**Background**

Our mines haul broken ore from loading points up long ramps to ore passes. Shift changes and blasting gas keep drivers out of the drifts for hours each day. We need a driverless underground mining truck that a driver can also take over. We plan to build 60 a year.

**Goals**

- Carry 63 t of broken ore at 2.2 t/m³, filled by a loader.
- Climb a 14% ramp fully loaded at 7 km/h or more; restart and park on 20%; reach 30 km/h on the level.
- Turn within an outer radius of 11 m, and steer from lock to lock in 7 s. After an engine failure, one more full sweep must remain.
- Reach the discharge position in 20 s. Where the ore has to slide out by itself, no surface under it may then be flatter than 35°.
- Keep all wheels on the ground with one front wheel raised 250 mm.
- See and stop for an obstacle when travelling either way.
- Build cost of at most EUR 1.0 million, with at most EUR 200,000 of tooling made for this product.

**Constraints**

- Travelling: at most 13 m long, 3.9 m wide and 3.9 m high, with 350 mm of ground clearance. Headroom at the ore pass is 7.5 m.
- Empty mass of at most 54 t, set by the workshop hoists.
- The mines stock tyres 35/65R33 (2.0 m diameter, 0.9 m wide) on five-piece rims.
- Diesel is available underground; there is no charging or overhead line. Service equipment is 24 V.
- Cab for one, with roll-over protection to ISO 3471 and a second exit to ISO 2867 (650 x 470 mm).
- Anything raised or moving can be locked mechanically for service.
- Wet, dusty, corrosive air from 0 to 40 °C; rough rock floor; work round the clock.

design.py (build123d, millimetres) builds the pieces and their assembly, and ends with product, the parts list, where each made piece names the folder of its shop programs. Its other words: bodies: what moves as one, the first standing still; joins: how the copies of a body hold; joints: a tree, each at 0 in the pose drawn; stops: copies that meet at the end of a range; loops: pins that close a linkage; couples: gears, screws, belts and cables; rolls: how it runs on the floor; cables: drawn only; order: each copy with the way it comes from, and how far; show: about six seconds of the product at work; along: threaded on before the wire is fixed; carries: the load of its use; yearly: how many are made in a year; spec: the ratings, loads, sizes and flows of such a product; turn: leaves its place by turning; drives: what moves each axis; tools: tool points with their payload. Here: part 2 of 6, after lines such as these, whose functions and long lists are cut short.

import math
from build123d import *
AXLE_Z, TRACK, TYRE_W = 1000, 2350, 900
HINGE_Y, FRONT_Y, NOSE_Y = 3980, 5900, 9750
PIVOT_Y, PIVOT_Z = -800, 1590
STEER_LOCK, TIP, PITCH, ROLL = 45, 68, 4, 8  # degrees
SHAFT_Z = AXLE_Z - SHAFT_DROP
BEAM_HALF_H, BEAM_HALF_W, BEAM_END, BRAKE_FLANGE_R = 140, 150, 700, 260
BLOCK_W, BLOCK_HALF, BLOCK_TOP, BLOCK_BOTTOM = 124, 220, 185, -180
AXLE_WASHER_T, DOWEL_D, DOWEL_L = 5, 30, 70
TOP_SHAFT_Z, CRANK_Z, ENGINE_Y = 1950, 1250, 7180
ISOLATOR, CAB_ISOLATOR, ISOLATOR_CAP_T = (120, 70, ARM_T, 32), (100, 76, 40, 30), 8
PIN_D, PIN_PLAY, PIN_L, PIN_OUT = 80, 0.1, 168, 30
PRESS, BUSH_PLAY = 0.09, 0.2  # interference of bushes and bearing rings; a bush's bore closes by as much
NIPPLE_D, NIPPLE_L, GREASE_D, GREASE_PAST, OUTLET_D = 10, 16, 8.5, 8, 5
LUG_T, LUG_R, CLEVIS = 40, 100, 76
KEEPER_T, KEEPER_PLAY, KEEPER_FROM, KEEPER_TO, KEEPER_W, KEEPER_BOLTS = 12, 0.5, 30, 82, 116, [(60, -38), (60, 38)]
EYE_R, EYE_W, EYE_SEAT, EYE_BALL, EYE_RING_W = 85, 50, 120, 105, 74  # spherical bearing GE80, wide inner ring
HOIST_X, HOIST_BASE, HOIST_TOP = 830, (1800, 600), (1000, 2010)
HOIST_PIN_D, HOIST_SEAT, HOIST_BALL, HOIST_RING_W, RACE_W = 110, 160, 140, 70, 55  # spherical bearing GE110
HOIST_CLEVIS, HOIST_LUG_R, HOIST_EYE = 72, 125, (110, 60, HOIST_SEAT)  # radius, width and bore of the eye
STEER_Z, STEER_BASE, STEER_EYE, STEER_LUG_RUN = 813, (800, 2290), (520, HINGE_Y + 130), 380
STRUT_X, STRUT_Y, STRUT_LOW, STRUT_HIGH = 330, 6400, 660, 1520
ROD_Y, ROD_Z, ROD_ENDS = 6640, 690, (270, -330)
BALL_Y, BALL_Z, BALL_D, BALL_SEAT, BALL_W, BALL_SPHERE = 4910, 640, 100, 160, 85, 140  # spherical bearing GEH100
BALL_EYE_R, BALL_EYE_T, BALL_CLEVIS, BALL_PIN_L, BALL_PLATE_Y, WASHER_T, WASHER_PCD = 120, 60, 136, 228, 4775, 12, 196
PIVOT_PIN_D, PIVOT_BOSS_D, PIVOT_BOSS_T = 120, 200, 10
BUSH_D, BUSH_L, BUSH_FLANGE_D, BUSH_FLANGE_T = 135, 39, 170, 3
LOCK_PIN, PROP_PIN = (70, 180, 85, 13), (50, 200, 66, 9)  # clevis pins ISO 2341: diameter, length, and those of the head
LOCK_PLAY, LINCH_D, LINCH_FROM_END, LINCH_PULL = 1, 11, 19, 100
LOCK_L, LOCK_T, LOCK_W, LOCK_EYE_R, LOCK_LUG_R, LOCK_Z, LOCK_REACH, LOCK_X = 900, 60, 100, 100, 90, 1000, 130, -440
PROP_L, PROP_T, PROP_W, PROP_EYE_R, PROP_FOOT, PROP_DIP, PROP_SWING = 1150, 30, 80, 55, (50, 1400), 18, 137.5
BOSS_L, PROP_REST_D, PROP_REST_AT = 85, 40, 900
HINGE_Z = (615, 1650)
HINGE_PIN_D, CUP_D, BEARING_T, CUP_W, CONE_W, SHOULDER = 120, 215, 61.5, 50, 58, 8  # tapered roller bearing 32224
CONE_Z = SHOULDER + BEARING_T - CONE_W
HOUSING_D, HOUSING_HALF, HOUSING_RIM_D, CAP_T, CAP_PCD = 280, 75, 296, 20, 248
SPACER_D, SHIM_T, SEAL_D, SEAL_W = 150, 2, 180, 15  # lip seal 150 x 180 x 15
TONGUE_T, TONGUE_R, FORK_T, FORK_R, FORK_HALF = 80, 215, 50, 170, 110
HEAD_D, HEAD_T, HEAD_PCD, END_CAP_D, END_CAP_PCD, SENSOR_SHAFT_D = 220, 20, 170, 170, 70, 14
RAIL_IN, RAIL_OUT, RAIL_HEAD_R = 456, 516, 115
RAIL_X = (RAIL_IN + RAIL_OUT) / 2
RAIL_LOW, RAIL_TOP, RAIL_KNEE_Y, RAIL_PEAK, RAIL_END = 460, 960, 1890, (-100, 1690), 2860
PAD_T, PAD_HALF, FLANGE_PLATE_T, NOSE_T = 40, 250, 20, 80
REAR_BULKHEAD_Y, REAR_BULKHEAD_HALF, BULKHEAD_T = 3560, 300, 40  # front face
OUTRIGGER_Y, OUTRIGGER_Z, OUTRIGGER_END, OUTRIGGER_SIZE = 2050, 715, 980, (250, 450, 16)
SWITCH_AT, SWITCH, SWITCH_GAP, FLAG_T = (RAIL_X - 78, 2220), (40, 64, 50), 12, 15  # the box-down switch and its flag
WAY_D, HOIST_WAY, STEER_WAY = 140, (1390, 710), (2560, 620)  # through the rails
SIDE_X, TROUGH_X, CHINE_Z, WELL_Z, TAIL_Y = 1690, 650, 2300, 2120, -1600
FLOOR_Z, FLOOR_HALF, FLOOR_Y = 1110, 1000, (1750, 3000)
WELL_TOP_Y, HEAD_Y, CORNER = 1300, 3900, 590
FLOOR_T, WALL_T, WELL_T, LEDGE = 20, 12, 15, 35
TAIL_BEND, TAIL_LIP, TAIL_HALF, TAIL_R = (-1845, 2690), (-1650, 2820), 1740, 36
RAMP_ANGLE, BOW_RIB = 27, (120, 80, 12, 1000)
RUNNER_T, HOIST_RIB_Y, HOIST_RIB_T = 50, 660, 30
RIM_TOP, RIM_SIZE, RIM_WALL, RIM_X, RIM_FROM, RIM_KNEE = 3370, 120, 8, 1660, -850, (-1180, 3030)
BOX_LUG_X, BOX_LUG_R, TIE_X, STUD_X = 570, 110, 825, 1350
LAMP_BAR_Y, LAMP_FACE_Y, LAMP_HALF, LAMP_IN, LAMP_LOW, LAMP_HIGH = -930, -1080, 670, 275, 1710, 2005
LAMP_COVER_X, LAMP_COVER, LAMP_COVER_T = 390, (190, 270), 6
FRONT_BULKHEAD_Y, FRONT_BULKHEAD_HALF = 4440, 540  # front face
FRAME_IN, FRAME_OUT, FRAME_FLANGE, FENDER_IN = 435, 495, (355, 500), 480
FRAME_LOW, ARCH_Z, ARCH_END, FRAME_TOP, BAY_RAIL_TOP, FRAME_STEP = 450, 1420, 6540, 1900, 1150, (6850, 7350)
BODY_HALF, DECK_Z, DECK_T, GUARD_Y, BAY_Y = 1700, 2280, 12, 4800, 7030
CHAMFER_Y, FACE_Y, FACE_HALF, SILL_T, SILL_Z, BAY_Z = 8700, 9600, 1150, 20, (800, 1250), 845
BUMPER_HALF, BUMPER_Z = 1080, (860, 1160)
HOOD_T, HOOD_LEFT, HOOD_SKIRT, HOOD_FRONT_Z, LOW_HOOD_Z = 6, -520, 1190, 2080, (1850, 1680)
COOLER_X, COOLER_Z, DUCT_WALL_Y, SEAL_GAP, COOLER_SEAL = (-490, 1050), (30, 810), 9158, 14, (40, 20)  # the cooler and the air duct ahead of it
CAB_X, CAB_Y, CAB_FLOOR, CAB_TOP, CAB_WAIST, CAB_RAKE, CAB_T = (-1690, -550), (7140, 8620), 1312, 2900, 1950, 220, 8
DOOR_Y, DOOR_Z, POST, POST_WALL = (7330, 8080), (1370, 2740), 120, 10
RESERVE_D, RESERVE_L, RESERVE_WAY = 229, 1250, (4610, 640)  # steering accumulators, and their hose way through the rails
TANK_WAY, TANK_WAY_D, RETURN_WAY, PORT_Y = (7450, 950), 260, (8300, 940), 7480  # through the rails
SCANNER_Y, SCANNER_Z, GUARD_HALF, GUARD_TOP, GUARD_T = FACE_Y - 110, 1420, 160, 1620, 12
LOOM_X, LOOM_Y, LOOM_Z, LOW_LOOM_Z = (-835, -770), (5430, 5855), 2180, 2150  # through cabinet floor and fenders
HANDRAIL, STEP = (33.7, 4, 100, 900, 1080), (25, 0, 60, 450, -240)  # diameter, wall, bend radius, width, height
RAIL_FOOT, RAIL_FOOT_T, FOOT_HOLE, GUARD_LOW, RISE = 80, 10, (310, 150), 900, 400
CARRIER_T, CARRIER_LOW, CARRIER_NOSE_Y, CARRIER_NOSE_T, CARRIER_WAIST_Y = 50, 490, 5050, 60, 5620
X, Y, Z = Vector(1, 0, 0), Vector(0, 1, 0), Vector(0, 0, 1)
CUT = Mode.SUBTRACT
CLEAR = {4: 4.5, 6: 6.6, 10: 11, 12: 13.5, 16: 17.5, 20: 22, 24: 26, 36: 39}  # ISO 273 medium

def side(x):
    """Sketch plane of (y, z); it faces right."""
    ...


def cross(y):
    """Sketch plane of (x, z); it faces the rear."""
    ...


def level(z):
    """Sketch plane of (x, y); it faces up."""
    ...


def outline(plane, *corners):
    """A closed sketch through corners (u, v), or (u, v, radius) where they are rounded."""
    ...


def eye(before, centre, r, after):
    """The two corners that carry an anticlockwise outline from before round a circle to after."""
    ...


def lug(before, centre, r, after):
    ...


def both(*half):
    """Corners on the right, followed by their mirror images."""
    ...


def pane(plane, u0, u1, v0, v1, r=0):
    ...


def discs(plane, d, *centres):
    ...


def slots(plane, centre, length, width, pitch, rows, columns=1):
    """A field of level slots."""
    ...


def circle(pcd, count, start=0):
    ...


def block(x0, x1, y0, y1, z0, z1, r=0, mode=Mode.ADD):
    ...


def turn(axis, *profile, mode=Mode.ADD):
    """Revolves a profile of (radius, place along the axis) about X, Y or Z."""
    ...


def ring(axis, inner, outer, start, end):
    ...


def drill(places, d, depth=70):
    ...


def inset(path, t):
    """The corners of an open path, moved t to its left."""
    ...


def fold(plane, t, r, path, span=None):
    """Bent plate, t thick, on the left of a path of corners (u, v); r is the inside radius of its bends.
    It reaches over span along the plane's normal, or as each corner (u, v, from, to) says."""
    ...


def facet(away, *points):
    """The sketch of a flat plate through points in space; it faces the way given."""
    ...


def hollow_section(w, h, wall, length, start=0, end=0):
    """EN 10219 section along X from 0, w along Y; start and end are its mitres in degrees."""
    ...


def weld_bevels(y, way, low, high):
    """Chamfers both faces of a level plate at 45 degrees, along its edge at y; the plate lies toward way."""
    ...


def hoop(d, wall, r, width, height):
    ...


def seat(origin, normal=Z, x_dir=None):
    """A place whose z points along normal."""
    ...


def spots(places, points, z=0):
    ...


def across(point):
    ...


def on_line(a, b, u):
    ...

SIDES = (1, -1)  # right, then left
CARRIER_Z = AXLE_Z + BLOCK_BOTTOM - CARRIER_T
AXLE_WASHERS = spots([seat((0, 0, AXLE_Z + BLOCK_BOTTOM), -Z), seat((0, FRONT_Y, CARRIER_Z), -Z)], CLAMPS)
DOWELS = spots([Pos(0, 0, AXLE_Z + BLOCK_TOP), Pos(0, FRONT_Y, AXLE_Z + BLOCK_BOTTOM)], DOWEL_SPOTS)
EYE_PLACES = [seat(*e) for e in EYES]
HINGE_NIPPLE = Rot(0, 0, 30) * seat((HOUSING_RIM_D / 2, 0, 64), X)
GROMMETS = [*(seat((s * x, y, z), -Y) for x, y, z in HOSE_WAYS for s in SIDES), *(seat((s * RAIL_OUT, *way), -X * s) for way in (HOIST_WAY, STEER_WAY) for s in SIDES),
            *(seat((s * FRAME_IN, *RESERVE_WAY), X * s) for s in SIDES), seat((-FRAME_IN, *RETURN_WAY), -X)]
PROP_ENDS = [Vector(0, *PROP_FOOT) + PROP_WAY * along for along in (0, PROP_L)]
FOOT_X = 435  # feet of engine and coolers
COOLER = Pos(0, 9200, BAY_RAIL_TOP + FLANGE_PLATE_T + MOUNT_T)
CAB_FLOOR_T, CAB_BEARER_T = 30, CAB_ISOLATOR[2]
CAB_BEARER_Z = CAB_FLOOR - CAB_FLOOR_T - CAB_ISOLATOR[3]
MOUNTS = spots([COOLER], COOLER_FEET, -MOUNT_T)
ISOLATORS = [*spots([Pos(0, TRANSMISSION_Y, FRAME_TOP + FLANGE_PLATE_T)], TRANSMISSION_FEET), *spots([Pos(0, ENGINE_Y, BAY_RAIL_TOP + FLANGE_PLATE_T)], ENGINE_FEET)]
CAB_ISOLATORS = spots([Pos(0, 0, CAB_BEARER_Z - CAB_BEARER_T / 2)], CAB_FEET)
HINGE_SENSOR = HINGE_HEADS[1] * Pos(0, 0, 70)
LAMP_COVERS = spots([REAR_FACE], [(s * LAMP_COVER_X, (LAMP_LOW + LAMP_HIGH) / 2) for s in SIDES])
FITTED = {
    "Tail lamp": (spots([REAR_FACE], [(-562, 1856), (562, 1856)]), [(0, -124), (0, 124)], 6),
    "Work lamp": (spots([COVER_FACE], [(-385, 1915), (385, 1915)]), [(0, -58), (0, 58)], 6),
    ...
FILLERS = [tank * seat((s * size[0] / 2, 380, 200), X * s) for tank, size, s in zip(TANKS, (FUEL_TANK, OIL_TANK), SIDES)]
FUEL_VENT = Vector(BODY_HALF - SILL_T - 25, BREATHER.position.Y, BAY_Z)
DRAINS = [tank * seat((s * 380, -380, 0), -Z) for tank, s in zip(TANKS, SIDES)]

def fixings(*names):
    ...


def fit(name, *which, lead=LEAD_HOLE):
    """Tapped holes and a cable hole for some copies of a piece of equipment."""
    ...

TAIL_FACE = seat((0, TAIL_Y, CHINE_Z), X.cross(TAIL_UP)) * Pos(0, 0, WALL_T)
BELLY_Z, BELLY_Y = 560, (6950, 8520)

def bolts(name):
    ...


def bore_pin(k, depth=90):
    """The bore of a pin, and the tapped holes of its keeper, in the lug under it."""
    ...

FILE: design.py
def make_hoist_base_lug():
    """Its jaws reach over and under the outrigger."""
    w, h, wall = OUTRIGGER_SIZE
    root, tip, low, high = OUTRIGGER_Y - w / 2, OUTRIGGER_Y + w / 2 - 2 * wall, OUTRIGGER_Z - h / 2, OUTRIGGER_Z + h / 2
    with BuildPart() as plate:
        extrude(outline(side(HOIST_X + HOIST_CLEVIS / 2), (tip, high), (tip, high + 20), (root - 40, high + 60, 40),
                        *lug((root - 70, HOIST_BASE[1] + 135, 60), HOIST_BASE, HOIST_LUG_R, (root - 60, low - 50, 100)), (tip, low - 50),
                        (tip, low), (root, low, 2 * wall - 2), (root, high, 2 * wall - 2)), LUG_T)
        bore_pin(0)
    return plate.part


def make_steering_base_lug():
    """It fills the corner between outrigger and rail and is welded to both, so that the rail takes the cylinder's push."""
    (x, y), root, snipe = STEER_BASE, OUTRIGGER_Y + OUTRIGGER_SIZE[0] / 2, 20
    toe = root + STEER_LUG_RUN
    with BuildPart() as plate:
        extrude(outline(level(STEER_Z + CLEVIS / 2), *lug((x + 170, root), STEER_BASE, LUG_R, (RAIL_OUT + 90, y + 70, 100)), (RAIL_OUT + snipe, toe), (RAIL_OUT, toe),
                        (RAIL_OUT, root + snipe), (RAIL_OUT + snipe, root)), LUG_T)
        bore_pin(4)
    return plate.part


def make_lock_lug():
    with BuildPart() as plate:
        extrude(outline(level(0), *lug((LOCK_REACH, LOCK_LUG_R), (0, 0), LOCK_LUG_R, (LOCK_REACH, -LOCK_LUG_R))), LUG_T)
        Hole((LOCK_PIN[0] + LOCK_PLAY) / 2)
    return plate.part


def make_nose_lock_lug():
    """The bar pulls along the nose plate, so its root is long."""
    with BuildPart() as plate:
        extrude(outline(level(0), (LOCK_REACH, 180), *lug((LOCK_REACH - 20, 180), (0, 0), LOCK_LUG_R, (LOCK_REACH - 20, -180)), (LOCK_REACH, -180)), LUG_T)
        Hole((LOCK_PIN[0] + LOCK_PLAY) / 2)
    return plate.part


def pinned_bar(length, t, r, width, pin_d):
    """A flat bar along x from its first pin, with an eye at each end."""
    a, b, half = 1.6 * r, length - 1.6 * r, width / 2
    extrude(outline(level(0), *lug((b, -half, 100), (length, 0), r, (b, half, 100)), *lug((a, half, 100), (0, 0), r, (a, -half, 100))), t)
    drill([(0, 0), (length, 0)], pin_d + LOCK_PLAY)


def make_lock_bar():
    with BuildPart() as bar:
        pinned_bar(LOCK_L, LOCK_T, LOCK_EYE_R, LOCK_W, LOCK_PIN[0])
    return bar.part


def make_box_prop():
    with BuildPart() as bar:
        pinned_bar(PROP_L, PROP_T, PROP_EYE_R, PROP_W, PROP_PIN[0])
    return bar.part


def tube_profile(bore, d, length, c=1):
    """A plain ring from z = 0, chamfered outside and at the bore."""
    a, b = bore / 2, d / 2
    return [(a, c), (a + c, 0), (b - c, 0), (b, c), (b, length - c), (b - c, length), (a + c, length), (a, length - c)]


PROP_BOSS, PROP_REST_L = tube_profile(PROP_PIN[0] + LOCK_PLAY, 2 * PROP_EYE_R, BOSS_L, 2), BOSS_L + PROP_T + 10
PROP_REST = [(0, 0), (PROP_REST_D / 2, 0), (PROP_REST_D / 2, PROP_REST_L - 3), (PROP_REST_D / 2 - 3, PROP_REST_L), (0, PROP_REST_L)]


def make_prop_boss():
    with BuildPart() as boss:
        turn(Z, *PROP_BOSS)
    return boss.part


def make_prop_rest():
    """It carries the stowed prop, so that the pin comes out free of load."""
    with BuildPart() as peg:
        turn(Z, *PROP_REST)
    return peg.part


# ================================================================ steering hinge and pins
FORK_WAIST, FORK_ROOT = (280, -75), FRONT_BULKHEAD_Y - BULKHEAD_T - HINGE_Y
FORK_EAR = lug(FORK_WAIST, (STEER_EYE[0], STEER_EYE[1] - HINGE_Y), LUG_R, (FRONT_BULKHEAD_HALF - 10, FORK_ROOT))
CUP_SEAT_R, BUSH_R, ROD_SEAT = (CUP_D - PRESS) / 2, (BUSH_D + PRESS) / 2, EYE_SEAT - PRESS
HOUSING = [(97, -SHOULDER), (CUP_SEAT_R - 1, -SHOULDER), (CUP_SEAT_R, -SHOULDER - 1), (CUP_SEAT_R, 1 - HOUSING_HALF), (CUP_D / 2 + 1, -HOUSING_HALF), (HOUSING_D / 2 - 2, -HOUSING_HALF),
           (HOUSING_D / 2, 2 - HOUSING_HALF), (HOUSING_D / 2, TONGUE_T / 2), (HOUSING_RIM_D / 2, TONGUE_T / 2), (HOUSING_RIM_D / 2, HOUSING_HALF - 2),
           (HOUSING_RIM_D / 2 - 2, HOUSING_HALF), (CUP_D / 2 + 1, HOUSING_HALF), (CUP_SEAT_R, HOUSING_HALF - 1), (CUP_SEAT_R, SHOULDER + 1),
           (CUP_SEAT_R - 1, SHOULDER), (97, SHOULDER)]
BEARING_CAP = [(82, -4), (CUP_D / 2 - 1.1, -4), (CUP_D / 2 - 0.1, -3), (CUP_D / 2 - 0.1, 0), (HOUSING_D / 2, 0), (HOUSING_D / 2, CAP_T - 2), (HOUSING_D / 2 - 2, CAP_T),
               (SEAL_D / 2 + 1, CAP_T), (SEAL_D / 2, CAP_T - 1), (SEAL_D / 2, CAP_T - SEAL_W), (82, CAP_T - SEAL_W)]
SPACER = tube_profile(HINGE_PIN_D + 0.2, SPACER_D, FORK_HALF - SHOULDER - BEARING_T - SHIM_T, 3)
SETTING_RING = tube_profile(HINGE_PIN_D + 0.2, SPACER_D, 2 * CONE_Z)
HINGE_PIN_L, HINGE_PIN_R = 2 * (FORK_HALF + FORK_T) - 1, (HINGE_PIN_D - PIN_PLAY) / 2
HINGE_PIN = [(0, -HINGE_PIN_L), (HINGE_PIN_R - 3, -HINGE_PIN_L), (HINGE_PIN_R, 6 - HINGE_PIN_L), (HINGE_PIN_R, -2), (HINGE_PIN_R - 2, 0), (0, 0)]
# Diameter, length, and the depth of the grease outlet, which meets the groove of a bearing or the gap between two bushes.
LINK_PIN, HOIST_PIN, BALL_PIN = (PIN_D, PIN_L, 81), (HOIST_PIN_D, PIN_L, LUG_T + HOIST_CLEVIS / 2), (BALL_D, BALL_PIN_L, 120)
PIVOT_PIN = (PIVOT_PIN_D, PIN_L, BOX_LUG_X - RAIL_X)
BUSH_BORE_R = (PIVOT_PIN_D + BUSH_PLAY) / 2
PIVOT_BUSH = [(BUSH_BORE_R, 1 - BUSH_L), (PIVOT_PIN_D / 2 + 1, -BUSH_L), (BUSH_D / 2 - 1, -BUSH_L), (BUSH_R, 2 - BUSH_L), (BUSH_R, 0), (BUSH_FLANGE_D / 2, 0),
              (BUSH_FLANGE_D / 2, BUSH_FLANGE_T - 1), (BUSH_FLANGE_D / 2 - 1, BUSH_FLANGE_T), (PIVOT_PIN_D / 2 + 1, BUSH_FLANGE_T), (BUSH_BORE_R, BUSH_FLANGE_T - 1)]


def make_hinge_housing():
    with BuildPart() as housing:
        turn(Z, *HOUSING)
        drill(spots([Pos(0, 0, HOUSING_HALF), Pos(0, 0, -HOUSING_HALF)], circle(CAP_PCD, 6)), 12, 32)
        drill([HINGE_NIPPLE], NIPPLE_D, 50)
    return housing.part


def make_bearing_cap():
    with BuildPart() as cap:
        turn(Z, *BEARING_CAP)
        drill(circle(CAP_PCD, 6), CLEAR[12])
    return cap.part


def make_hinge_spacer():
    with BuildPart() as spacer:
        turn(Z, *SPACER)
    return spacer.part


def make_setting_ring():
    """Faced to suit its pair of bearings, it fixes their preload."""
    with BuildPart() as spacer:
        turn(Z, *SETTING_RING)
    return spacer.part


def make_hinge_pin():
    with BuildPart() as pin:
        turn(Z, *HINGE_PIN)
        drill(spots([Pos(), Pos(0, 0, -HINGE_PIN_L)], circle(END_CAP_PCD, 3)), 16, 42)
    return pin.part


def make_pin_head():
    """Holds the hinge pin to the fork; the upper one takes the shaft of the angle sensor."""
    with BuildPart() as head:
        extrude(discs(level(0), HEAD_D), HEAD_T)
        drill([*circle(HEAD_PCD, 4, 45), *circle(END_CAP_PCD, 3)], CLEAR[16])
        drill([Pos()], 12)
    return head.part


def make_end_cap():
    with BuildPart() as cap:
        extrude(discs(level(0), END_CAP_D), HEAD_T)
        drill(circle(END_CAP_PCD, 3), CLEAR[16])
    return cap.part


def make_fork_plate(bevelled=True):
    with BuildPart() as plate:
        extrude(outline(level(0), *lug((-400, FORK_ROOT), (0, 0), FORK_R, (400, FORK_ROOT))), FORK_T)
        Hole(HINGE_PIN_D / 2)
        drill(circle(HEAD_PCD, 4, 45), 16)
        if bevelled:
            weld_bevels(FORK_ROOT, -1, 0, FORK_T)
    return plate.part


def make_steering_fork(bevelled=True):
    """The upper plate of the lower fork; its ears take the rods of the steering cylinders."""
    with BuildPart() as plate:
        extrude(outline(level(0), *eye((-FORK_WAIST[0], FORK_WAIST[1]), (0, 0), FORK_R, FORK_WAIST), *both(*FORK_EAR)), FORK_T)
        Hole(HINGE_PIN_D / 2)
        drill(circle(HEAD_PCD, 4, 45), 16)
        drill([(s * STEER_EYE[0], STEER_EYE[1] - HINGE_Y) for s in SIDES], PIN_D)
        if bevelled:
            weld_bevels(FORK_ROOT, -1, 0, FORK_T)
    return plate.part


def make_steering_ear():
    root = FRONT_BULKHEAD_Y - BULKHEAD_T
    with BuildPart() as plate:
        extrude(outline(level(STEER_Z + CLEVIS / 2), *lug((290, root), STEER_EYE, LUG_R, (FRONT_BULKHEAD_HALF - 10, root))), LUG_T)
        bore_pin(6)
    return plate.part


def make_steering_stop():
    """Meets the rear edge of the steering fork just past full lock."""
    a, b = (Vector(*c[:2]).rotate(Axis.Z, -STEER_LOCK - 0.3) + Y * HINGE_Y for c in FORK_EAR[:2])
    face = [(x, on_line((a.X, a.Y), (b.X, b.Y), x)) for x in (290, 190)]
    with BuildPart() as stop:
        extrude(outline(level(HINGE_Z[0] + FORK_HALF), (150, REAR_BULKHEAD_Y), (290, REAR_BULKHEAD_Y), *face), FORK_T)
    return stop.part


def pin_profile(d, length):
    r = (d - PIN_PLAY) / 2
    return [(0, -length), (r - 2, -length), (r, 4 - length), (r, PIN_OUT - 2), (r - 2, PIN_OUT), (0, PIN_OUT)]


def kept_pin(d, length, outlet):
    """A pin with a slot for its keeper, greased from its far end."""
    turn(Z, *pin_profile(d, length))
    extrude(pane(cross(0), KEEPER_FROM + (d - PIN_D) / 2, d, -KEEPER_PLAY, KEEPER_T + KEEPER_PLAY, 0.5), d, both=True, mode=CUT)
    drill([(0, 0, -length)], GREASE_D, length - outlet + GREASE_PAST)
    drill([(0, 0, -length)], NIPPLE_D, 12)
    drill([seat((d / 2, 0, -outlet), X)], OUTLET_D, d / 2 + 3)


def make_link_pin():
    with BuildPart() as pin:
        kept_pin(*LINK_PIN)
    return pin.part


def make_hoist_pin():
    with BuildPart() as pin:
        kept_pin(*HOIST_PIN)
    return pin.part


def make_pivot_pin():
    with BuildPart() as pin:
        kept_pin(*PIVOT_PIN)
    return pin.part


def make_keeper():
    with BuildPart() as keeper:
        block(KEEPER_FROM + 0.3, KEEPER_TO, -KEEPER_W / 2, KEEPER_W / 2, 0, KEEPER_T, 10)
        drill(KEEPER_BOLTS, CLEAR[12])
    return keeper.part


def make_pivot_bush():
    with BuildPart() as bush:
        turn(Z, *PIVOT_BUSH)
    return bush.part


def make_sensor_bracket():
    low, high = HINGE_Z[1] + TONGUE_T / 2, HINGE_SENSOR.position.Z
    with BuildPart() as bracket:
        fold(side(0), 8, 20, [(3605, low), (3740, low), (3740, high), (HINGE_Y + 50, high)], (-60, 60))
        drill(bolts("Sensor bracket"), CLEAR[12], 20)
        drill(bolts("Hinge sensor"), 6, 20)
        drill([HINGE_SENSOR], 30, 20)
    return bracket.part


# ================================================================ box: wear plate, welded in open corner joints
def floor_z(y):
    return on_line((TAIL_Y, CHINE_Z), (FLOOR_Y[0], FLOOR_Z), y)


def floor_y(z):
    return on_line((CHINE_Z, TAIL_Y), (FLOOR_Z, FLOOR_Y[0]), z)


def well_y(z):
    return on_line((CHINE_Z, WELL_TOP_Y), (FLOOR_Z, FLOOR_Y[0]), z)


def roof_z(x):
    return on_line((TROUGH_X, WELL_Z), (SIDE_X, CHINE_Z), x)


def ramp_y(z):
    return TAIL_LIP[0] + (TAIL_LIP[1] - z) / math.tan(math.radians(RAMP_ANGLE))


def mirrored(*points):
    return [*points, *(across(p) for p in reversed(points))]


TAIL_CORNER, CREASE = Vector(SIDE_X, TAIL_Y, CHINE_Z), Vector(TROUGH_X, floor_y(WELL_Z), WELL_Z)
TAIL_SEAM = Vector(TROUGH_X, TAIL_Y, CHINE_Z)
TROUGH_FOOT, TROUGH_TOP = Vector(TROUGH_X, FLOOR_Y[0], FLOOR_Z), Vector(TROUGH_X, well_y(WELL_Z), WELL_Z)
WELL_TOP, FLOOR_REAR, FLOOR_FRONT = Vector(SIDE_X, WELL_TOP_Y, CHINE_Z), *(Vector(FLOOR_HALF, y, FLOOR_Z) for y in FLOOR_Y)
SIDE_FRONT, HEAD_CORNER = Vector(SIDE_X, HEAD_Y - CORNER, CHINE_Z), Vector(SIDE_X - CORNER, HEAD_Y, CHINE_Z)
UNDER_FLOOR = (TROUGH_FOOT - CREASE).cross(X).normalized()
UNDER_ROOF = Y.cross(WELL_TOP - TROUGH_TOP).normalized()
BEHIND_WELL = X.cross(TROUGH_TOP - TROUGH_FOOT).normalized()
WALL_TOP = RIM_TOP - RIM_SIZE
RAMP_TOP = (TAIL_LIP[0] + FLOOR_T * math.sin(math.radians(RAMP_ANGLE)), TAIL_LIP[1] + FLOOR_T * math.cos(math.radians(RAMP_ANGLE)))
RIM_SLOPE = [RAMP_TOP, RIM_KNEE, (RIM_FROM, RIM_TOP - 5)]
RIM_LINE = inset([(SIDE_X, RIM_FROM), (SIDE_X, HEAD_Y - CORNER), (SIDE_X - CORNER, HEAD_Y), (0, HEAD_Y)], SIDE_X - RIM_X)
RIM_SECTION, RIM_LENGTHS, MITRE = (RIM_SIZE, RIM_SIZE, RIM_WALL), [math.dist(a, b) for a, b in zip(RIM_LINE, RIM_LINE[1:])], 22.5


def under_floor(y):
    return floor_z(y) + FLOOR_T / UNDER_FLOOR.Z


def under_roof(x):
    return roof_z(x) + WELL_T / UNDER_ROOF.Z


def make_rear_floor():
    with BuildPart() as plate:
        extrude(facet(-Z, *mirrored(TAIL_SEAM, TROUGH_FOOT)), FLOOR_T)
    return plate.part


def make_floor_wing():
    with BuildPart() as plate:
        extrude(facet(-Z, TAIL_SEAM, TAIL_CORNER, CREASE), FLOOR_T)
    return plate.part


def make_front_floor():
    ledge = [Vector(x, FLOOR_Y[0] - back, FLOOR_Z) for x, back in ((TROUGH_X + 5, 0), (TROUGH_X + 5, LEDGE), (FLOOR_HALF, LEDGE))]
    with BuildPart() as plate:
        extrude(facet(-Z, *mirrored(*ledge, FLOOR_FRONT)), FLOOR_T)
    return plate.part


def make_trough_wall():
    with BuildPart() as plate:
        extrude(facet(-X, CREASE, TROUGH_FOOT, TROUGH_TOP), FLOOR_T)
    return plate.part


def make_well_front():
    """Its lower edge stands on the ledge of the front floor."""
    rise = -WELL_T * BEHIND_WELL.Z
    feet = [foot + (top - foot) * (rise / (top.Z - foot.Z)) for foot, top in ((TROUGH_FOOT, TROUGH_TOP), (FLOOR_REAR, WELL_TOP))]
    with BuildPart() as plate:
        extrude(facet(-Y, *feet, WELL_TOP, TROUGH_TOP), WELL_T)
    return plate.part


def make_well_roof():
    back = (BEHIND_WELL - UNDER_ROOF * BEHIND_WELL.dot(UNDER_ROOF)) * WELL_T
    with BuildPart() as plate:
        extrude(facet(-Z, CREASE, TAIL_CORNER, WELL_TOP + Y * back.Y, TROUGH_TOP + Y * back.Y), WELL_T)
    return plate.part

def ahead_of_well(point):
    """Where a point of the well's front lies on the deflector, which runs out from the trough at 45 degrees in plan."""
    return point + Y * (point.X - TROUGH_X)


def make_deflector():
    """It turns the ore from the front of the wheel well into the trough."""
    with BuildPart() as plate:
        extrude(facet(-X, TROUGH_FOOT, ahead_of_well(FLOOR_REAR), ahead_of_well(WELL_TOP), TROUGH_TOP), WALL_T)
    return plate.part


def make_well_cap():
    """It carries the well's roof on to the deflector."""
    with BuildPart() as plate:
        extrude(facet(Z, TROUGH_TOP, WELL_TOP, ahead_of_well(WELL_TOP)), WELL_T)
    return plate.part


def make_lower_side():
    with BuildPart() as plate:
        extrude(facet(X, FLOOR_REAR, FLOOR_FRONT, SIDE_FRONT, WELL_TOP), WALL_T)
    return plate.part


def make_box_side():
    with BuildPart() as plate:
        extrude(outline(side(SIDE_X), (TAIL_Y, CHINE_Z), (SIDE_FRONT.Y, CHINE_Z), (SIDE_FRONT.Y, WALL_TOP), (RIM_FROM, WALL_TOP), RIM_SLOPE[2],
                        (*RIM_KNEE, TAIL_R), RAMP_TOP, TAIL_LIP, (*TAIL_BEND, TAIL_R + 2)), WALL_T)
    return plate.part


def make_bow():
    with BuildPart() as plate:
        extrude(facet(Y, *mirrored(FLOOR_FRONT, HEAD_CORNER)), WELL_T)
    return plate.part


def make_lower_corner():
    with BuildPart() as plate:
        extrude(facet(Y, FLOOR_FRONT, SIDE_FRONT, HEAD_CORNER), WALL_T)
    return plate.part


def make_upper_corner():
    rise = Z * (WALL_TOP - CHINE_Z)
    with BuildPart() as plate:
        extrude(facet(Y, SIDE_FRONT, HEAD_CORNER, HEAD_CORNER + rise, SIDE_FRONT + rise), WALL_T)
    return plate.part


def make_head_wall():
    with BuildPart() as plate:
        extrude(facet(Y, *mirrored(HEAD_CORNER, HEAD_CORNER + Z * (WALL_TOP - CHINE_Z))), WALL_T)
    return plate.part


def make_ramp():
    """The discharge ramp from the floor up to the lip."""
    foot_z = on_line(*((ramp_y(z) - floor_y(z), z) for z in (FLOOR_Z, CHINE_Z)), 0)
    edge = [(SIDE_X, TAIL_LIP[1]), (SIDE_X, CHINE_Z), (TROUGH_X, WELL_Z), (TROUGH_X - FLOOR_T, WELL_Z), (TROUGH_X - FLOOR_T, foot_z)]
    with BuildPart() as plate:
        extrude(facet(Z, *mirrored(*(Vector(x, ramp_y(z), z) for x, z in edge))), FLOOR_T)
    return plate.part


def make_tail_beam():
    edge = SIDE_X + WALL_T
    with BuildPart() as beam:
        fold(side(0), WALL_T, TAIL_R, [(TAIL_Y, CHINE_Z, -edge, edge), (*TAIL_BEND, -TAIL_HALF, TAIL_HALF), (*TAIL_LIP, -edge, edge)])
        drill(bolts("Tail vent"), 12, 20)
    return beam.part


def make_side_rim():
    with BuildPart() as rim:
        hollow_section(*RIM_SECTION, RIM_LENGTHS[0], 0, -MITRE)
    return rim.part


def make_corner_rim():
    with BuildPart() as rim:
        hollow_section(*RIM_SECTION, RIM_LENGTHS[1], MITRE, -MITRE)
    return rim.part


def make_head_rim():
    with BuildPart() as rim:
        hollow_section(*RIM_SECTION, 2 * RIM_LENGTHS[2], MITRE, -MITRE)
    return rim.part


RIM_PLACES = [Pos(*corner, RIM_TOP - RIM_SIZE / 2) * Rot(0, 0, 90 + 45 * k) for k, corner in enumerate(RIM_LINE[:3])]


def make_rim_strap():
    with BuildPart() as strap:
        fold(side(RIM_X), WALL_T, TAIL_R, RIM_SLOPE, (-RIM_SIZE / 2, RIM_SIZE / 2))
    return strap.part


def make_lifting_ear():
    centre = (RIM_FROM + 105, RIM_TOP + 45)
    with BuildPart() as ear:
        extrude(outline(side(SIDE_X - 10), *lug((RIM_FROM + 300, RIM_TOP + 10), centre, 45, (RIM_FROM + 10, RIM_TOP + 10)), (RIM_FROM + 10, RIM_TOP), (RIM_FROM + 300, RIM_TOP)), 20)
        drill([side(SIDE_X).location * Pos(*centre)], 40)
    return ear.part


def prop_hole():
    """The place on the pivot lug that lies a prop's length from the prop's foot at full tip."""
    pivot, way = Vector(0, PIVOT_Y, PIVOT_Z), Y.rotate(Axis.X, 1.5)
    foot = (PROP_ENDS[0] - pivot).rotate(Axis.X, -TIP)
    return pivot + way * (foot.dot(way) + math.sqrt(PROP_L ** 2 - foot.cross(way).length ** 2))


def make_pivot_lug():
    front = 300
    with BuildPart() as plate:
        extrude(outline(side(BOX_LUG_X - LUG_T), (front, under_floor(front)), (LAMP_BAR_Y, under_floor(LAMP_BAR_Y)),
                        *lug((LAMP_BAR_Y, LAMP_LOW), (PIVOT_Y, PIVOT_Z), BOX_LUG_R, (front, under_floor(front) - 60))), LUG_T)
        bore_pin(14)
        drill([seat(prop_hole() + X * BOX_LUG_X, X)], PROP_PIN[0] + LOCK_PLAY)
    return plate.part


def hoist_lug(x):
    """A lug under the well's roof whose inner face stands at x; it bears on the rib behind and on the well's front ahead."""
    top, low = under_roof(x), HOIST_TOP[1] - 60
    foot, corner = ((well_y(z) + WELL_T / BEHIND_WELL.Y, z) for z in (low - 160, top))
    extrude(outline(side(x), corner, (HOIST_RIB_Y, top), *lug((HOIST_RIB_Y, low), HOIST_TOP, HOIST_LUG_R, (HOIST_TOP[0] + 280, low, 100)), (foot[0] - 40, foot[1] - 20), foot), LUG_T)


def make_hoist_rib():
    """It takes the push of the hoist lugs across to the trough wall and the side of the box."""
    edge = SIDE_X - 10
    with BuildPart() as rib:
        extrude(outline(cross(HOIST_RIB_Y), (TROUGH_X, under_roof(TROUGH_X)), (TROUGH_X, WELL_Z - 230), (HOIST_X + 110, WELL_Z - 190, 200), (edge, under_roof(edge) - 40),
                        (edge, under_roof(edge))), HOIST_RIB_T)
    return rib.part


def make_outer_hoist_lug():
    with BuildPart() as plate:
        hoist_lug(HOIST_X + HOIST_CLEVIS / 2)
        bore_pin(2)
    return plate.part


def make_inner_hoist_lug():
    with BuildPart() as plate:
        hoist_lug(HOIST_X - HOIST_CLEVIS / 2 - LUG_T)
        drill([EYE_PLACES[2]], HOIST_PIN_D, 90)
    return plate.part


def make_runner():
    """It lies on the rest pad; its ends reach under the trough wall and the bow, and its two arms under the side."""
    under = level(FLOOR_Z - FLOOR_T - RUNNER_T)
    with BuildPart() as runner:
        extrude(pane(under, RAIL_X - 100, FLOOR_HALF - 15, FLOOR_Y[0] + 15, FLOOR_Y[1] - 15, 60), RUNNER_T)
        extrude(pane(under, RAIL_X + 135, FLOOR_HALF - 95, FLOOR_Y[0] + 400, FLOOR_Y[1] - 300, 100), RUNNER_T, mode=CUT)
    return runner.part


def make_box_flag():
    """It dips beside the box-down switch, and slides on past it as the rest pads give."""
    (x, y), top, low = SWITCH_AT, FLOOR_Z - FLOOR_T, RAIL_TOP - SWITCH[2] - 5
    with BuildPart() as flag:
        extrude(outline(side(x - SWITCH[0] / 2 - SWITCH_GAP), (y - 100, top), (y - 50, low, 20), (y + 50, low, 20), (y + 100, top)), -FLAG_T)
    return flag.part


def make_bow_rib():
    with BuildPart() as rib:
        hollow_section(*BOW_RIB)
    return rib.part


BOW_UP = Vector(0, HEAD_Y - FLOOR_Y[1], CHINE_Z - FLOOR_Z).normalized()
BOW_RIBS = [seat((s * 800, FLOOR_Y[1], FLOOR_Z), X.cross(-BOW_UP), BOW_UP) * Pos(250, 0, WELL_T + 40) for s in SIDES]


def make_tie_lug():
    ends = (TAIL_Y + 20, TAIL_Y + 220)
    centre = (TAIL_Y + 100, under_floor(TAIL_Y + 100) - 45)
    with BuildPart() as plate:
        extrude(outline(side(TIE_X - 10), *((y, under_floor(y)) for y in ends[::-1]), *lug((ends[0], under_floor(ends[0]) - 15), centre, 45, (ends[1], under_floor(ends[1]) - 15))), 20)
        drill([side(TIE_X).location * Pos(*centre)], 36)
    return plate.part


ROOF_BOSS = [(0, 0), (30, 0), (30, 22), (27, 25), (0, 25)]
ROOF_BOSSES = [seat((s * STUD_X, 0, under_roof(STUD_X)), Vector(s * UNDER_ROOF.X, 0, UNDER_ROOF.Z), Y) for s in SIDES]


def make_roof_boss():
    with BuildPart() as boss:
        turn(Z, *ROOF_BOSS)
    return boss.part


REFLECTOR = TAIL_FACE * Pos(0, 275)


def make_reflector():
    with BuildPart() as strip:
        block(-622, 622, -60, 60, 0, 1)
    return strip.part


# ---------------------------------------------------------------- lamp bar, on the box's pivot lugs
def make_lamp_bar():
    face = cross(LAMP_BAR_Y)
    with BuildPart() as bar:
        extrude(outline(face, *both((110, LAMP_LOW), (110, 1800, 15), (LAMP_IN - 10, 1800, 15), (LAMP_IN - 10, LAMP_LOW), (LAMP_HALF, LAMP_LOW), (LAMP_HALF, LAMP_HIGH))), 10)
        for s in SIDES:
            extrude(slots(face, (s * 335, 1800), 100, 60, 0, 1), 10, mode=CUT)
        extrude(pane(face, 108, 135, 1880, 1965, 12), 10, mode=CUT)
        for name in ("Camera", "Scanner", "Radio"):
            fit(name, 0)
        fit("Tilt sensor", 1)
    return bar.part


def lamp_housing(k):
    """It carries a tail lamp, and has a window under its cover."""
    inner, outer = sorted((SIDES[k] * LAMP_IN, SIDES[k] * LAMP_HALF))
    back, (w, h) = LAMP_BAR_Y - 10, (size / 2 - 25 for size in LAMP_COVER)
    fold(level(0), 6, 12, [(inner, back), (inner, LAMP_FACE_Y), (outer, LAMP_FACE_Y), (outer, back)], (LAMP_LOW + 6, LAMP_HIGH - 6))
    fit("Tail lamp", 1 - k)
    extrude(pane(Plane(LAMP_COVERS[k]), -w, w, -h, h, 20), -6, mode=CUT)
    drill(bolts("Lamp cover"), 6, 20)


def make_right_lamp_housing():
    with BuildPart() as housing:
        lamp_housing(0)
    return housing.part


def make_left_lamp_housing():
    with BuildPart() as housing:
        lamp_housing(1)
    return housing.part


def lamp_cover(k):
    w, h = (size / 2 for size in LAMP_COVER)
    extrude(pane(Plane(LAMP_COVERS[k]), -w, w, -h, h, 8), LAMP_COVER_T)
    drill(bolts("Lamp cover"), CLEAR[6], 20)
    fit("Work lamp", 1 - k)


def make_right_lamp_cover():
    with BuildPart() as cover:
        lamp_cover(0)
        fit("Stop button", 0)
    return cover.part


def make_left_lamp_cover():
    with BuildPart() as cover:
        lamp_cover(1)
        fit("Reversing alarm")
    return cover.part


def make_lamp_visor():
    with BuildPart() as visor:
        extrude(outline(level(0), (LAMP_IN, LAMP_BAR_Y - 10), (LAMP_IN, LAMP_FACE_Y - 15, 15), (LAMP_HALF, LAMP_FACE_Y - 15, 15), (LAMP_HALF, LAMP_BAR_Y - 10)), 6)
    return visor.part


def make_scanner_guard():
    back = LAMP_BAR_Y - 10
    with BuildPart() as guard:
        fold(cross(back), 6, 12, [(-110, 1835), (-110, LAMP_LOW + 5), (110, LAMP_LOW + 5), (110, 1835)], (0, 200))
    return guard.part


def make_camera_guard():
    """The camera looks through its window, and slides in from below."""
    back, (x, _, z) = LAMP_BAR_Y - 10, FITTED["Camera"][0][0].position
    with BuildPart() as guard:
        fold(level(z - 95), 6, 10, [(x - 78, back - 112), (x + 72, back - 112), (x + 72, back)], (0, 180))
        extrude(pane(cross(back - 106), x - 49, x + 49, z - 45, z + 45, 20), 6, mode=CUT)
    return guard.part


# ================================================================ front frame: welded S355
FRAME_END = FACE_Y - SILL_T
FRAME_LINE = [(FRONT_BULKHEAD_Y, FRAME_TOP), (FRAME_STEP[0], FRAME_TOP), (FRAME_STEP[1], BAY_RAIL_TOP), (FRAME_END, BAY_RAIL_TOP)]
SILL_LINE = [(BODY_HALF, BAY_Y), (BODY_HALF, CHAMFER_Y), (FACE_HALF, FACE_Y), (0, FACE_Y)]
STRUT_PLATE_Y, ROD_LUG_Y = STRUT_Y + CLEVIS / 2 + LUG_T, ROD_Y + CLEVIS / 2 + LUG_T
CROSS_PLATES, CROSS_PLATE_T = [(7000, BELLY_Z + 20), (8950, 700)], 40
BUMP_Z = AXLE_Z + BLOCK_TOP + 76  # the axle meets it just past full bump or roll
BUMP_STOP = [(FRONT_Y - 150, ARCH_Z, 100), (FRONT_Y - 70, BUMP_Z, 30), (FRONT_Y + 50, BUMP_Z, 30), (FRONT_Y + 130, ARCH_Z, 100)]
FENDER_EDGE = [(FENDER_IN, DECK_Z, 30), (FENDER_IN, FRAME_TOP + FLANGE_PLATE_T + 1), (FRAME_FLANGE[1] + 1, FRAME_TOP + FLANGE_PLATE_T + 1)]


def make_front_bulkhead():
    face = cross(FRONT_BULKHEAD_Y)
    with BuildPart() as plate:
        extrude(outline(face, *both((FRONT_BULKHEAD_HALF, FRAME_LOW - 20, 20), (FRONT_BULKHEAD_HALF, FRAME_TOP + 50, 40), (330, 2150, 60))), BULKHEAD_T)
        drill([face.location * Pos(0, SHAFT_Z)], 270)
        for s in SIDES:
            extrude(pane(face, s * 335 - 75, s * 335 + 75, 1130, 1440, 60), BULKHEAD_T, mode=CUT)
        drill(bolts("Drop box"), 24, 90)
    return plate.part


def front_rail(x):
    extrude(outline(side(x), (FRONT_BULKHEAD_Y, FRAME_LOW), (5020, FRAME_LOW, 100), (5330, ARCH_Z, 250), *BUMP_STOP, (ARCH_END, ARCH_Z, 100), (ARCH_END, BELLY_Z, 20),
                    (CHAMFER_Y, BELLY_Z, 300), (FRAME_END, SILL_Z[0] + 20), FRAME_LINE[3], (*FRAME_LINE[2], 60), (*FRAME_LINE[1], 100), FRAME_LINE[0]), FRAME_OUT - FRAME_IN)
    drill([side(x).location * Pos(*TANK_WAY)], TANK_WAY_D)
    drill([side(x).location * Pos(*RESERVE_WAY)], WAY_D)
    drill([place for place in fixings("Steering accumulator") if x * place.position.X > 0], 12, 80)
    drill(bolts("Belly guard"), 16, 60)


def make_right_front_rail():
    with BuildPart() as rail:
        front_rail(FRAME_IN)
        drill([*fixings("Main valve"), *fixings("Accumulator")[4:6]], 12)
    return rail.part


def make_left_front_rail():
    with BuildPart() as rail:
        front_rail(-FRAME_OUT)
        drill([*fixings("Brake valve", "Return filter"), *fixings("Accumulator")[:4], *fixings("Accumulator")[6:]], 12)
        drill(GROMMETS[-1:], WAY_D)
    return rail.part


def front_flange(s):
    fold(side(0), FLANGE_PLATE_T, 80, FRAME_LINE, sorted(s * x for x in FRAME_FLANGE))
    drill([place for place in MOUNTS if s * place.position.X > 0], 16, 30)
    drill([place for place in ISOLATORS if s * place.position.X > 0], 20, 30)


def make_right_front_flange():
    with BuildPart() as flange:
        front_flange(1)
    return flange.part


def make_left_front_flange():
    with BuildPart() as flange:
        front_flange(-1)
    return flange.part


def make_roll_stop():
    """The flange of the axle's brake meets it just past full roll, however far the struts are out."""
    roll = math.radians(ROLL + 0.2)
    face, low = BEAM_END * math.cos(roll) - (AXLE_Z + BRAKE_FLANGE_R - BALL_Z) * math.sin(roll), BUMP_Z + 15
    with BuildPart() as stop:
        extrude(outline(cross(FRONT_Y + NOSE_T / 2), (FRAME_OUT, low), (round(face), low, 10), (round(face), low + 110, 20), (FRAME_OUT + 20, low + 200), (FRAME_OUT, low + 200)), NOSE_T)
    return stop.part


def make_ball_plate():
    with BuildPart() as plate:
        extrude(pane(cross(BALL_PLATE_Y), -FRAME_IN, FRAME_IN, FRAME_LOW + 5, BALL_Z + 80), NOSE_T)
    return plate.part


def make_ball_lug():
    with BuildPart() as plate:
        extrude(outline(side(BALL_CLEVIS / 2), *lug((BALL_PLATE_Y, FRAME_LOW + 20), (BALL_Y, BALL_Z), LUG_R, (BALL_PLATE_Y, BALL_Z + 70))), LUG_T)
        bore_pin(16)
    return plate.part


def make_strut_plate():
    with BuildPart() as plate:
        extrude(pane(cross(STRUT_PLATE_Y), -FRAME_IN, FRAME_IN, STRUT_HIGH - LUG_R, STRUT_HIGH + LUG_R), LUG_T)
        bore_pin(8)
        bore_pin(9)
    return plate.part


def make_frame_rod_lug():
    with BuildPart() as plate:
        extrude(outline(cross(ROD_LUG_Y), *lug((-FRAME_IN, ROD_Z - LUG_R - 10), (ROD_ENDS[1], ROD_Z), LUG_R, (-FRAME_IN, ROD_Z + 300))), LUG_T)
        bore_pin(13)
    return plate.part


def make_arch_plate():
    """Braces the rails over the axle; the hoses lie on it."""
    with BuildPart() as plate:
        block(-FRAME_IN, FRAME_IN, FRONT_Y - 420, FRONT_Y + 180, ARCH_Z + 5, ARCH_Z + 5 + FLANGE_PLATE_T)
        drill([(0, FRONT_Y - 120, ARCH_Z)], 200)  # under the transmission's drain plug
    return plate.part


def make_rail_tie():
    """Shares the pull of the cross rod between the rails."""
    with BuildPart() as plate:
        block(-FRAME_IN, FRAME_IN, ROD_LUG_Y + 80, CROSS_PLATES[0][0] - CROSS_PLATE_T, BELLY_Z + 30, BELLY_Z + 60)
    return plate.part


def make_engine_cross_plate():
    with BuildPart() as plate:
        extrude(outline(cross(0), *both((FRAME_IN, 0), (FRAME_IN, 400), (350, 400), (250, 160, 100))), CROSS_PLATE_T)
    return plate.part


def foot_hole(plane, start, z):
    """A hole above the step that begins at start."""
    edge = start + (STEP[3] - FOOT_HOLE[0]) / 2
    extrude(pane(plane, edge, edge + FOOT_HOLE[0], z, z + FOOT_HOLE[1], 40), 40, both=True, mode=CUT)


def make_mudguard():
    """The wall behind each front wheel, with foot holes up to the deck."""
    with BuildPart() as plate:
        extrude(outline(cross(GUARD_Y), (FRAME_OUT, GUARD_LOW), (BODY_HALF - 400, GUARD_LOW, 100), (BODY_HALF, 1150, 100), (BODY_HALF, DECK_Z, 30), *FENDER_EDGE,
                        (FRAME_FLANGE[1] + 1, FRAME_TOP - 10), (FRAME_OUT, FRAME_TOP - 10)), 20)
        fit("Stop button", 1)
        for k in (1, 2, 3):
            foot_hole(cross(GUARD_Y), STEPS[0].position.X, GUARD_LOW + STEP[4] + k * RISE)
    return plate.part


def bay_wall(s):
    """The wall ahead of a front wheel."""
    step = on_line(*FRAME_LINE[1:3], BAY_Y) - 20
    corners = [(FRAME_OUT, SILL_Z[0]), (BODY_HALF, SILL_Z[0]), (BODY_HALF, DECK_Z, 30), *FENDER_EDGE, (FRAME_FLANGE[1] + 1, step), (FRAME_OUT, step)]
    extrude(outline(cross(BAY_Y), *((s * c[0], *c[1:]) for c in corners)), 20)
    drill(bolts("Hood end"), CLEAR[12])


def make_right_bay_wall():
    with BuildPart() as wall:
        bay_wall(1)
        drill([*fixings("Air cleaner"), *bolts("Firewall")[3:]], 12)
        drill([cross(BAY_Y).location * Pos(600, LOOM_Z)], 80)
    return wall.part


def make_left_bay_wall():
    with BuildPart() as wall:
        bay_wall(-1)
        drill(fixings("Oil breather"), 6)
    return wall.part


def fender(s):
    path = [(s * BODY_HALF, DECK_Z - 150), (s * BODY_HALF, DECK_Z), (s * FENDER_IN, DECK_Z), (s * FENDER_IN, FRAME_TOP + FLANGE_PLATE_T)]
    fold(cross(BAY_Y - 20), DECK_T, 25, path[::s], (0, BAY_Y - 20 - GUARD_Y))
    drill([place for place in bolts("Centre cover") if s * place.position.X > 0], 12, 20)
    extrude(pane(side(s * FENDER_IN), *LOOM_Y, LOOM_Z - 65, LOOM_Z + 30, 15), s * DECK_T, mode=CUT)


def make_right_fender():
    with BuildPart() as plate:
        fender(1)
        fit("Extinguisher")
        fit("Grease pump", lead=50)
    return plate.part


def make_left_fender():
    with BuildPart() as plate:
        fender(-1)
        fit("Air conditioner")
        drill(bolts("Cabinet"), 12, 40)
        block(*LOOM_X, *LOOM_Y, DECK_Z - DECK_T, DECK_Z, 20, CUT)
    return plate.part


def sill(s):
    fold(level(0), SILL_T, 80, [(s * x, y) for x, y in SILL_LINE][::s], SILL_Z)
    drill([place for place in bolts("Hood") if s * place.position.X > 0], 12, 30)
    drill(FILLERS, 150, 140)


def make_right_sill():
    with BuildPart() as plate:
        sill(1)
    return plate.part


def make_left_sill():
    with BuildPart() as plate:
        sill(-1)
        fit("Main switch", lead=70)
        foot_hole(side(-BODY_HALF), STEPS[1].position.Y, SILL_Z[0] + STEP[4] + RISE)
        extrude(pane(Plane(FITTED["Tank cover"][0][0]), -100, 100, -140, 140, 20), 140, mode=CUT)
    return plate.part


def bay_floor(s):
    a, b, c, _ = inset(SILL_LINE, SILL_T)
    corners = [(FRAME_OUT, BAY_Y), a, (*b, 100), (*c, 100), (FRAME_OUT, FRAME_END)]
    extrude(outline(level(BAY_Z - 15), *((s * p[0], *p[1:]) for p in corners)), 15)


def make_right_bay_floor():
    with BuildPart() as plate:
        bay_floor(1)
        drill([*fixings("Fuel tank", "Exhaust filter"), *bolts("Firewall")[:3]], 12)
        drill(DRAINS[:1], 70)
        drill([FUEL_VENT], 25)
        drill(FITTED["Exhaust filter"][0], 220)
    return plate.part


def make_left_bay_floor():
    with BuildPart() as plate:
        bay_floor(-1)
        drill(fixings("Oil tank", "Battery", "Emergency pump"), 12)
        drill(DRAINS[1:], 70)
        drill(fixings("Junction box")[4:], 6)
    return plate.part


def chamfer_x(y):
    return on_line((CHAMFER_Y, BODY_HALF), (FACE_Y, FACE_HALF), y)


def sill_x(y):
    """The inner face of the right sill where it runs in to the nose."""
    return on_line(*(corner[::-1] for corner in inset(SILL_LINE, SILL_T)[1:3]), y)


DUCT_FLOOR_Z, DUCT_SPLIT_Z = BAY_RAIL_TOP + FLANGE_PLATE_T, COOLER.position.Z + COOLER_Z[0] - SEAL_GAP
COOLER_FOOT_X = [(s * FOOT_X - 55, s * FOOT_X + 55) for s in SIDES[::-1]]


def make_duct_floor():
    """It shuts the air duct off from the bay below; its rear edge stands up under the cooler's seal."""
    back, r, left = DUCT_WALL_Y - HOOD_T, 12, HOOD_LEFT - HOOD_T
    right, guard, ((_, b), (c, d)) = sill_x(DUCT_WALL_Y + r), GUARD_HALF + GUARD_T + 2, COOLER_FOOT_X
    with BuildPart() as floor:
        fold(side(0), HOOD_T, r, [(back, DUCT_SPLIT_Z, left, right), (back, DUCT_FLOOR_Z, left, right), (FRAME_END, DUCT_FLOOR_Z, left, sill_x(FRAME_END))])
        for edges in ((left, b + SEAL_GAP), (c - SEAL_GAP, d + SEAL_GAP)):  # the cooler's feet pass here
            block(*edges, back, DUCT_WALL_Y, DUCT_SPLIT_Z - COOLER_Z[0], DUCT_SPLIT_Z, mode=CUT)
        block(-guard, guard, SCANNER_Y - GUARD_T - 2, FACE_Y + 50, DUCT_FLOOR_Z, DUCT_SPLIT_Z, 38, CUT)
        extrude(outline(level(DUCT_FLOOR_Z), (sill_x(FRAME_END) - 50, FRAME_END), (sill_x(FRAME_END - 45), FRAME_END - 45), (FACE_HALF + 50, FRAME_END)), HOOD_T, mode=CUT)
        drill(MOUNTS[1::2], 120, 20)
    return floor.part


BEARER_LOW, BEARER_WEB_Y, BEARER_END_Y = CAB_BEARER_Z - CAB_BEARER_T, CAB_Y[1] - 25, CAB_Y[1] + 115


def make_rear_cab_bearer():
    with BuildPart() as plate:
        block(SILL_T - BODY_HALF, -FRAME_OUT, BAY_Y, BAY_Y + 160, BEARER_LOW, CAB_BEARER_Z)
        drill(CAB_ISOLATORS[0::2], CAB_ISOLATOR[1])
    return plate.part


def make_front_cab_bearer():
    left, right, rear = SILL_T - BODY_HALF, -FRAME_FLANGE[1] - 5, BEARER_WEB_Y - 35
    with BuildPart() as plate:
        extrude(outline(level(BEARER_LOW), (left, rear), (right, rear), (right, BEARER_END_Y, 20), (left + 45, BEARER_END_Y), (left, BEARER_END_Y - 75)), CAB_BEARER_T)
        drill(CAB_ISOLATORS[1::2], CAB_ISOLATOR[1])
    return plate.part


def make_bearer_web():
    left, right, step = SILL_T - BODY_HALF, -FRAME_FLANGE[1] - 5, BAY_RAIL_TOP - 10
    with BuildPart() as web:
        extrude(outline(cross(BEARER_WEB_Y), (left, BAY_Z), (-FRAME_OUT, BAY_Z), (-FRAME_OUT, step), (right, step), (right, BEARER_LOW), (left, BEARER_LOW)), 20)
        extrude(pane(cross(BEARER_WEB_Y), -1390, -1160, BAY_Z + 45, BAY_Z + 145, 40), 20, mode=CUT)
    return web.part


def make_bearer_gusset():
    tip, low = BEARER_END_Y - 25, BEARER_LOW - 220
    with BuildPart() as gusset:
        extrude(outline(side(-10), (BEARER_WEB_Y, low), (BEARER_WEB_Y + 20, low), (tip, BEARER_LOW - 20), (tip, BEARER_LOW), (BEARER_WEB_Y, BEARER_LOW)), 20)
    return gusset.part


def make_bumper():
    low, high = BUMPER_Z
    with BuildPart() as bumper:
        fold(side(0), 15, 45, [(FACE_Y, low), (NOSE_Y, low), (NOSE_Y, high), (FACE_Y, high)], (-BUMPER_HALF, BUMPER_HALF))
    return bumper.part


def make_bumper_end():
    low, high = BUMPER_Z[0] + 7, BUMPER_Z[1] - 7
    with BuildPart() as end:
        extrude(outline(side(BUMPER_HALF), (FACE_Y, low), (NOSE_Y - 7, low, 53), (NOSE_Y - 7, high, 53), (FACE_Y, high)), 15)
    return end.part


def make_nose_guard():
    """It stands on the bumper and holds the front scanner behind the bumper's face; the laser passes through the notches."""
    tip, low = NOSE_Y - 5, BUMPER_Z[1]
    with BuildPart() as guard:
        fold(level(low), GUARD_T, 25, [(GUARD_HALF, tip), (GUARD_HALF, SCANNER_Y), (-GUARD_HALF, SCANNER_Y), (-GUARD_HALF, tip)], (0, GUARD_TOP - low))
        extrude(pane(side(0), FRAME_END - 1, FACE_Y + 1, low, SILL_Z[1] + 1), 2 * GUARD_HALF, both=True, mode=CUT)
        extrude(pane(side(0), FACE_Y + 30, tip + 40, SCANNER_Z - 50, SCANNER_Z + 80, 25), 2 * GUARD_HALF, both=True, mode=CUT)
        fit("Scanner", 1, lead=40)
    return guard.part


def make_nose_visor():
    with BuildPart() as visor:
        block(-GUARD_HALF - GUARD_T, GUARD_HALF + GUARD_T, SCANNER_Y - GUARD_T, NOSE_Y - 5, GUARD_TOP, GUARD_TOP + GUARD_T, 10)
    return visor.part


def make_front_tow_eye():
    top, centre = SILL_Z[0], (FACE_Y - 130, SILL_Z[0] - 50)
    with BuildPart() as plate:
        extrude(outline(side(FRAME_OUT + 100), (FRAME_END, BAY_Z - 15), (FACE_Y - 330, BAY_Z - 15), *lug((FACE_Y - 330, top), centre, 70, (FRAME_END, top))), LUG_T)
        drill([side(FRAME_OUT + 100).location * Pos(*centre)], 60)
    return plate.part


def make_belly_guard():
    with BuildPart() as guard:
        block(-FRAME_OUT - 10, FRAME_OUT + 10, *BELLY_Y, BELLY_Z - 15, BELLY_Z, 30)
        drill(bolts("Belly guard"), CLEAR[16])
        drill([(0, ENGINE_Y + 700, BELLY_Z)], 150)
    return guard.part


def make_handrail():
    with BuildPart() as rail:
        hoop(*HANDRAIL)
    return rail.part


MID_RAIL = (*HANDRAIL[:2], HANDRAIL[3] - HANDRAIL[0])


def make_mid_rail():
    d, wall, length = MID_RAIL
    with BuildPart() as rail:
        ring(X, d / 2 - wall, d / 2, 0, length)
    return rail.part


def make_rail_foot():
    with BuildPart() as foot:
        block(-RAIL_FOOT / 2, RAIL_FOOT / 2, -RAIL_FOOT / 2, RAIL_FOOT / 2, -RAIL_FOOT_T, 0, 15)
    return foot.part


RAIL_FOOT_Z = DECK_Z + RAIL_FOOT_T
HANDRAILS = [*(Pos(s * (BODY_HALF - 90), y, RAIL_FOOT_Z) * Rot(0, 0, 90) for s in SIDES for y in (4980, 6000)), Pos(-1570, GUARD_Y + 80, RAIL_FOOT_Z)]


def make_step():
    with BuildPart() as step:
        hoop(*STEP)
    return step.part


STEPS = [Pos(800, GUARD_Y - 10, GUARD_LOW), Pos(SILL_T / 2 - BODY_HALF, DOOR_Y[0] + 150, SILL_Z[0]) * Rot(0, 0, 90)]


# ================================================================ axle carrier
CARRIER_BACK = STRUT_Y - CLEVIS / 2 - LUG_T
ROD_LUG_FOOT, ROD_SHOULDER, DRILL_POINT = (20, 320), 2.5, 118
NOSE_SEAT, LIP_R, LIP_L = BALL_SEAT - PRESS, 74, (BALL_EYE_T - RACE_W) / 2
BALL_SPACER = tube_profile(BALL_D + 0.2, 112, (BALL_CLEVIS - BALL_W) / 2 - 0.2)
BALL_WASHER = [(LIP_R, 1 - LIP_L), (LIP_R + 1, -LIP_L), (BALL_SEAT / 2 - 1.2, -LIP_L), (BALL_SEAT / 2 - 0.2, 1 - LIP_L), (BALL_SEAT / 2 - 0.2, 0), (BALL_EYE_R - 5, 0),
               (BALL_EYE_R - 5, WASHER_T - 1), (BALL_EYE_R - 6, WASHER_T), (LIP_R + 1, WASHER_T), (LIP_R, WASHER_T - 1)]


def make_carrier_plate():
    with BuildPart() as plate:
        extrude(outline(level(CARRIER_Z), *both((240, CARRIER_NOSE_Y, 20), (620, CARRIER_WAIST_Y, 100), (620, FRONT_Y + 280, 100), (RAIL_X + 20, CARRIER_BACK))), CARRIER_T)
        extrude(outline(level(CARRIER_Z), *both((60, CARRIER_NOSE_Y + 150, 50), (355, CARRIER_WAIST_Y, 100), (355, CARRIER_BACK - 70, 80))), CARRIER_T, mode=CUT)
        drill(AXLE_WASHERS[8:], CLEAR[36])
        drill(DOWELS[2:], DOWEL_D)
    return plate.part


def make_carrier_nose():
    with BuildPart() as plate:
        extrude(pane(cross(CARRIER_NOSE_Y), -230, 230, CARRIER_LOW - 20, CARRIER_Z), -CARRIER_NOSE_T)
    return plate.part


def make_carrier_arm():
    way = Y.rotate(Axis.Z, -30)
    length = (CARRIER_WAIST_Y - CARRIER_NOSE_Y - CARRIER_NOSE_T - LUG_T * way.X) / way.Y
    start = Vector(RAIL_X - LUG_T / 2 + 2, CARRIER_WAIST_Y, 0) - way * length
    with BuildPart() as arm:
        extrude(pane(Plane(start, way, way.cross(Z)), 0, length, CARRIER_LOW, CARRIER_Z), LUG_T)
    return arm.part


def make_carrier_web():
    with BuildPart() as web:
        block(RAIL_X - LUG_T / 2, RAIL_X + LUG_T / 2, CARRIER_WAIST_Y, STRUT_PLATE_Y, CARRIER_LOW, CARRIER_Z)
    return web.part
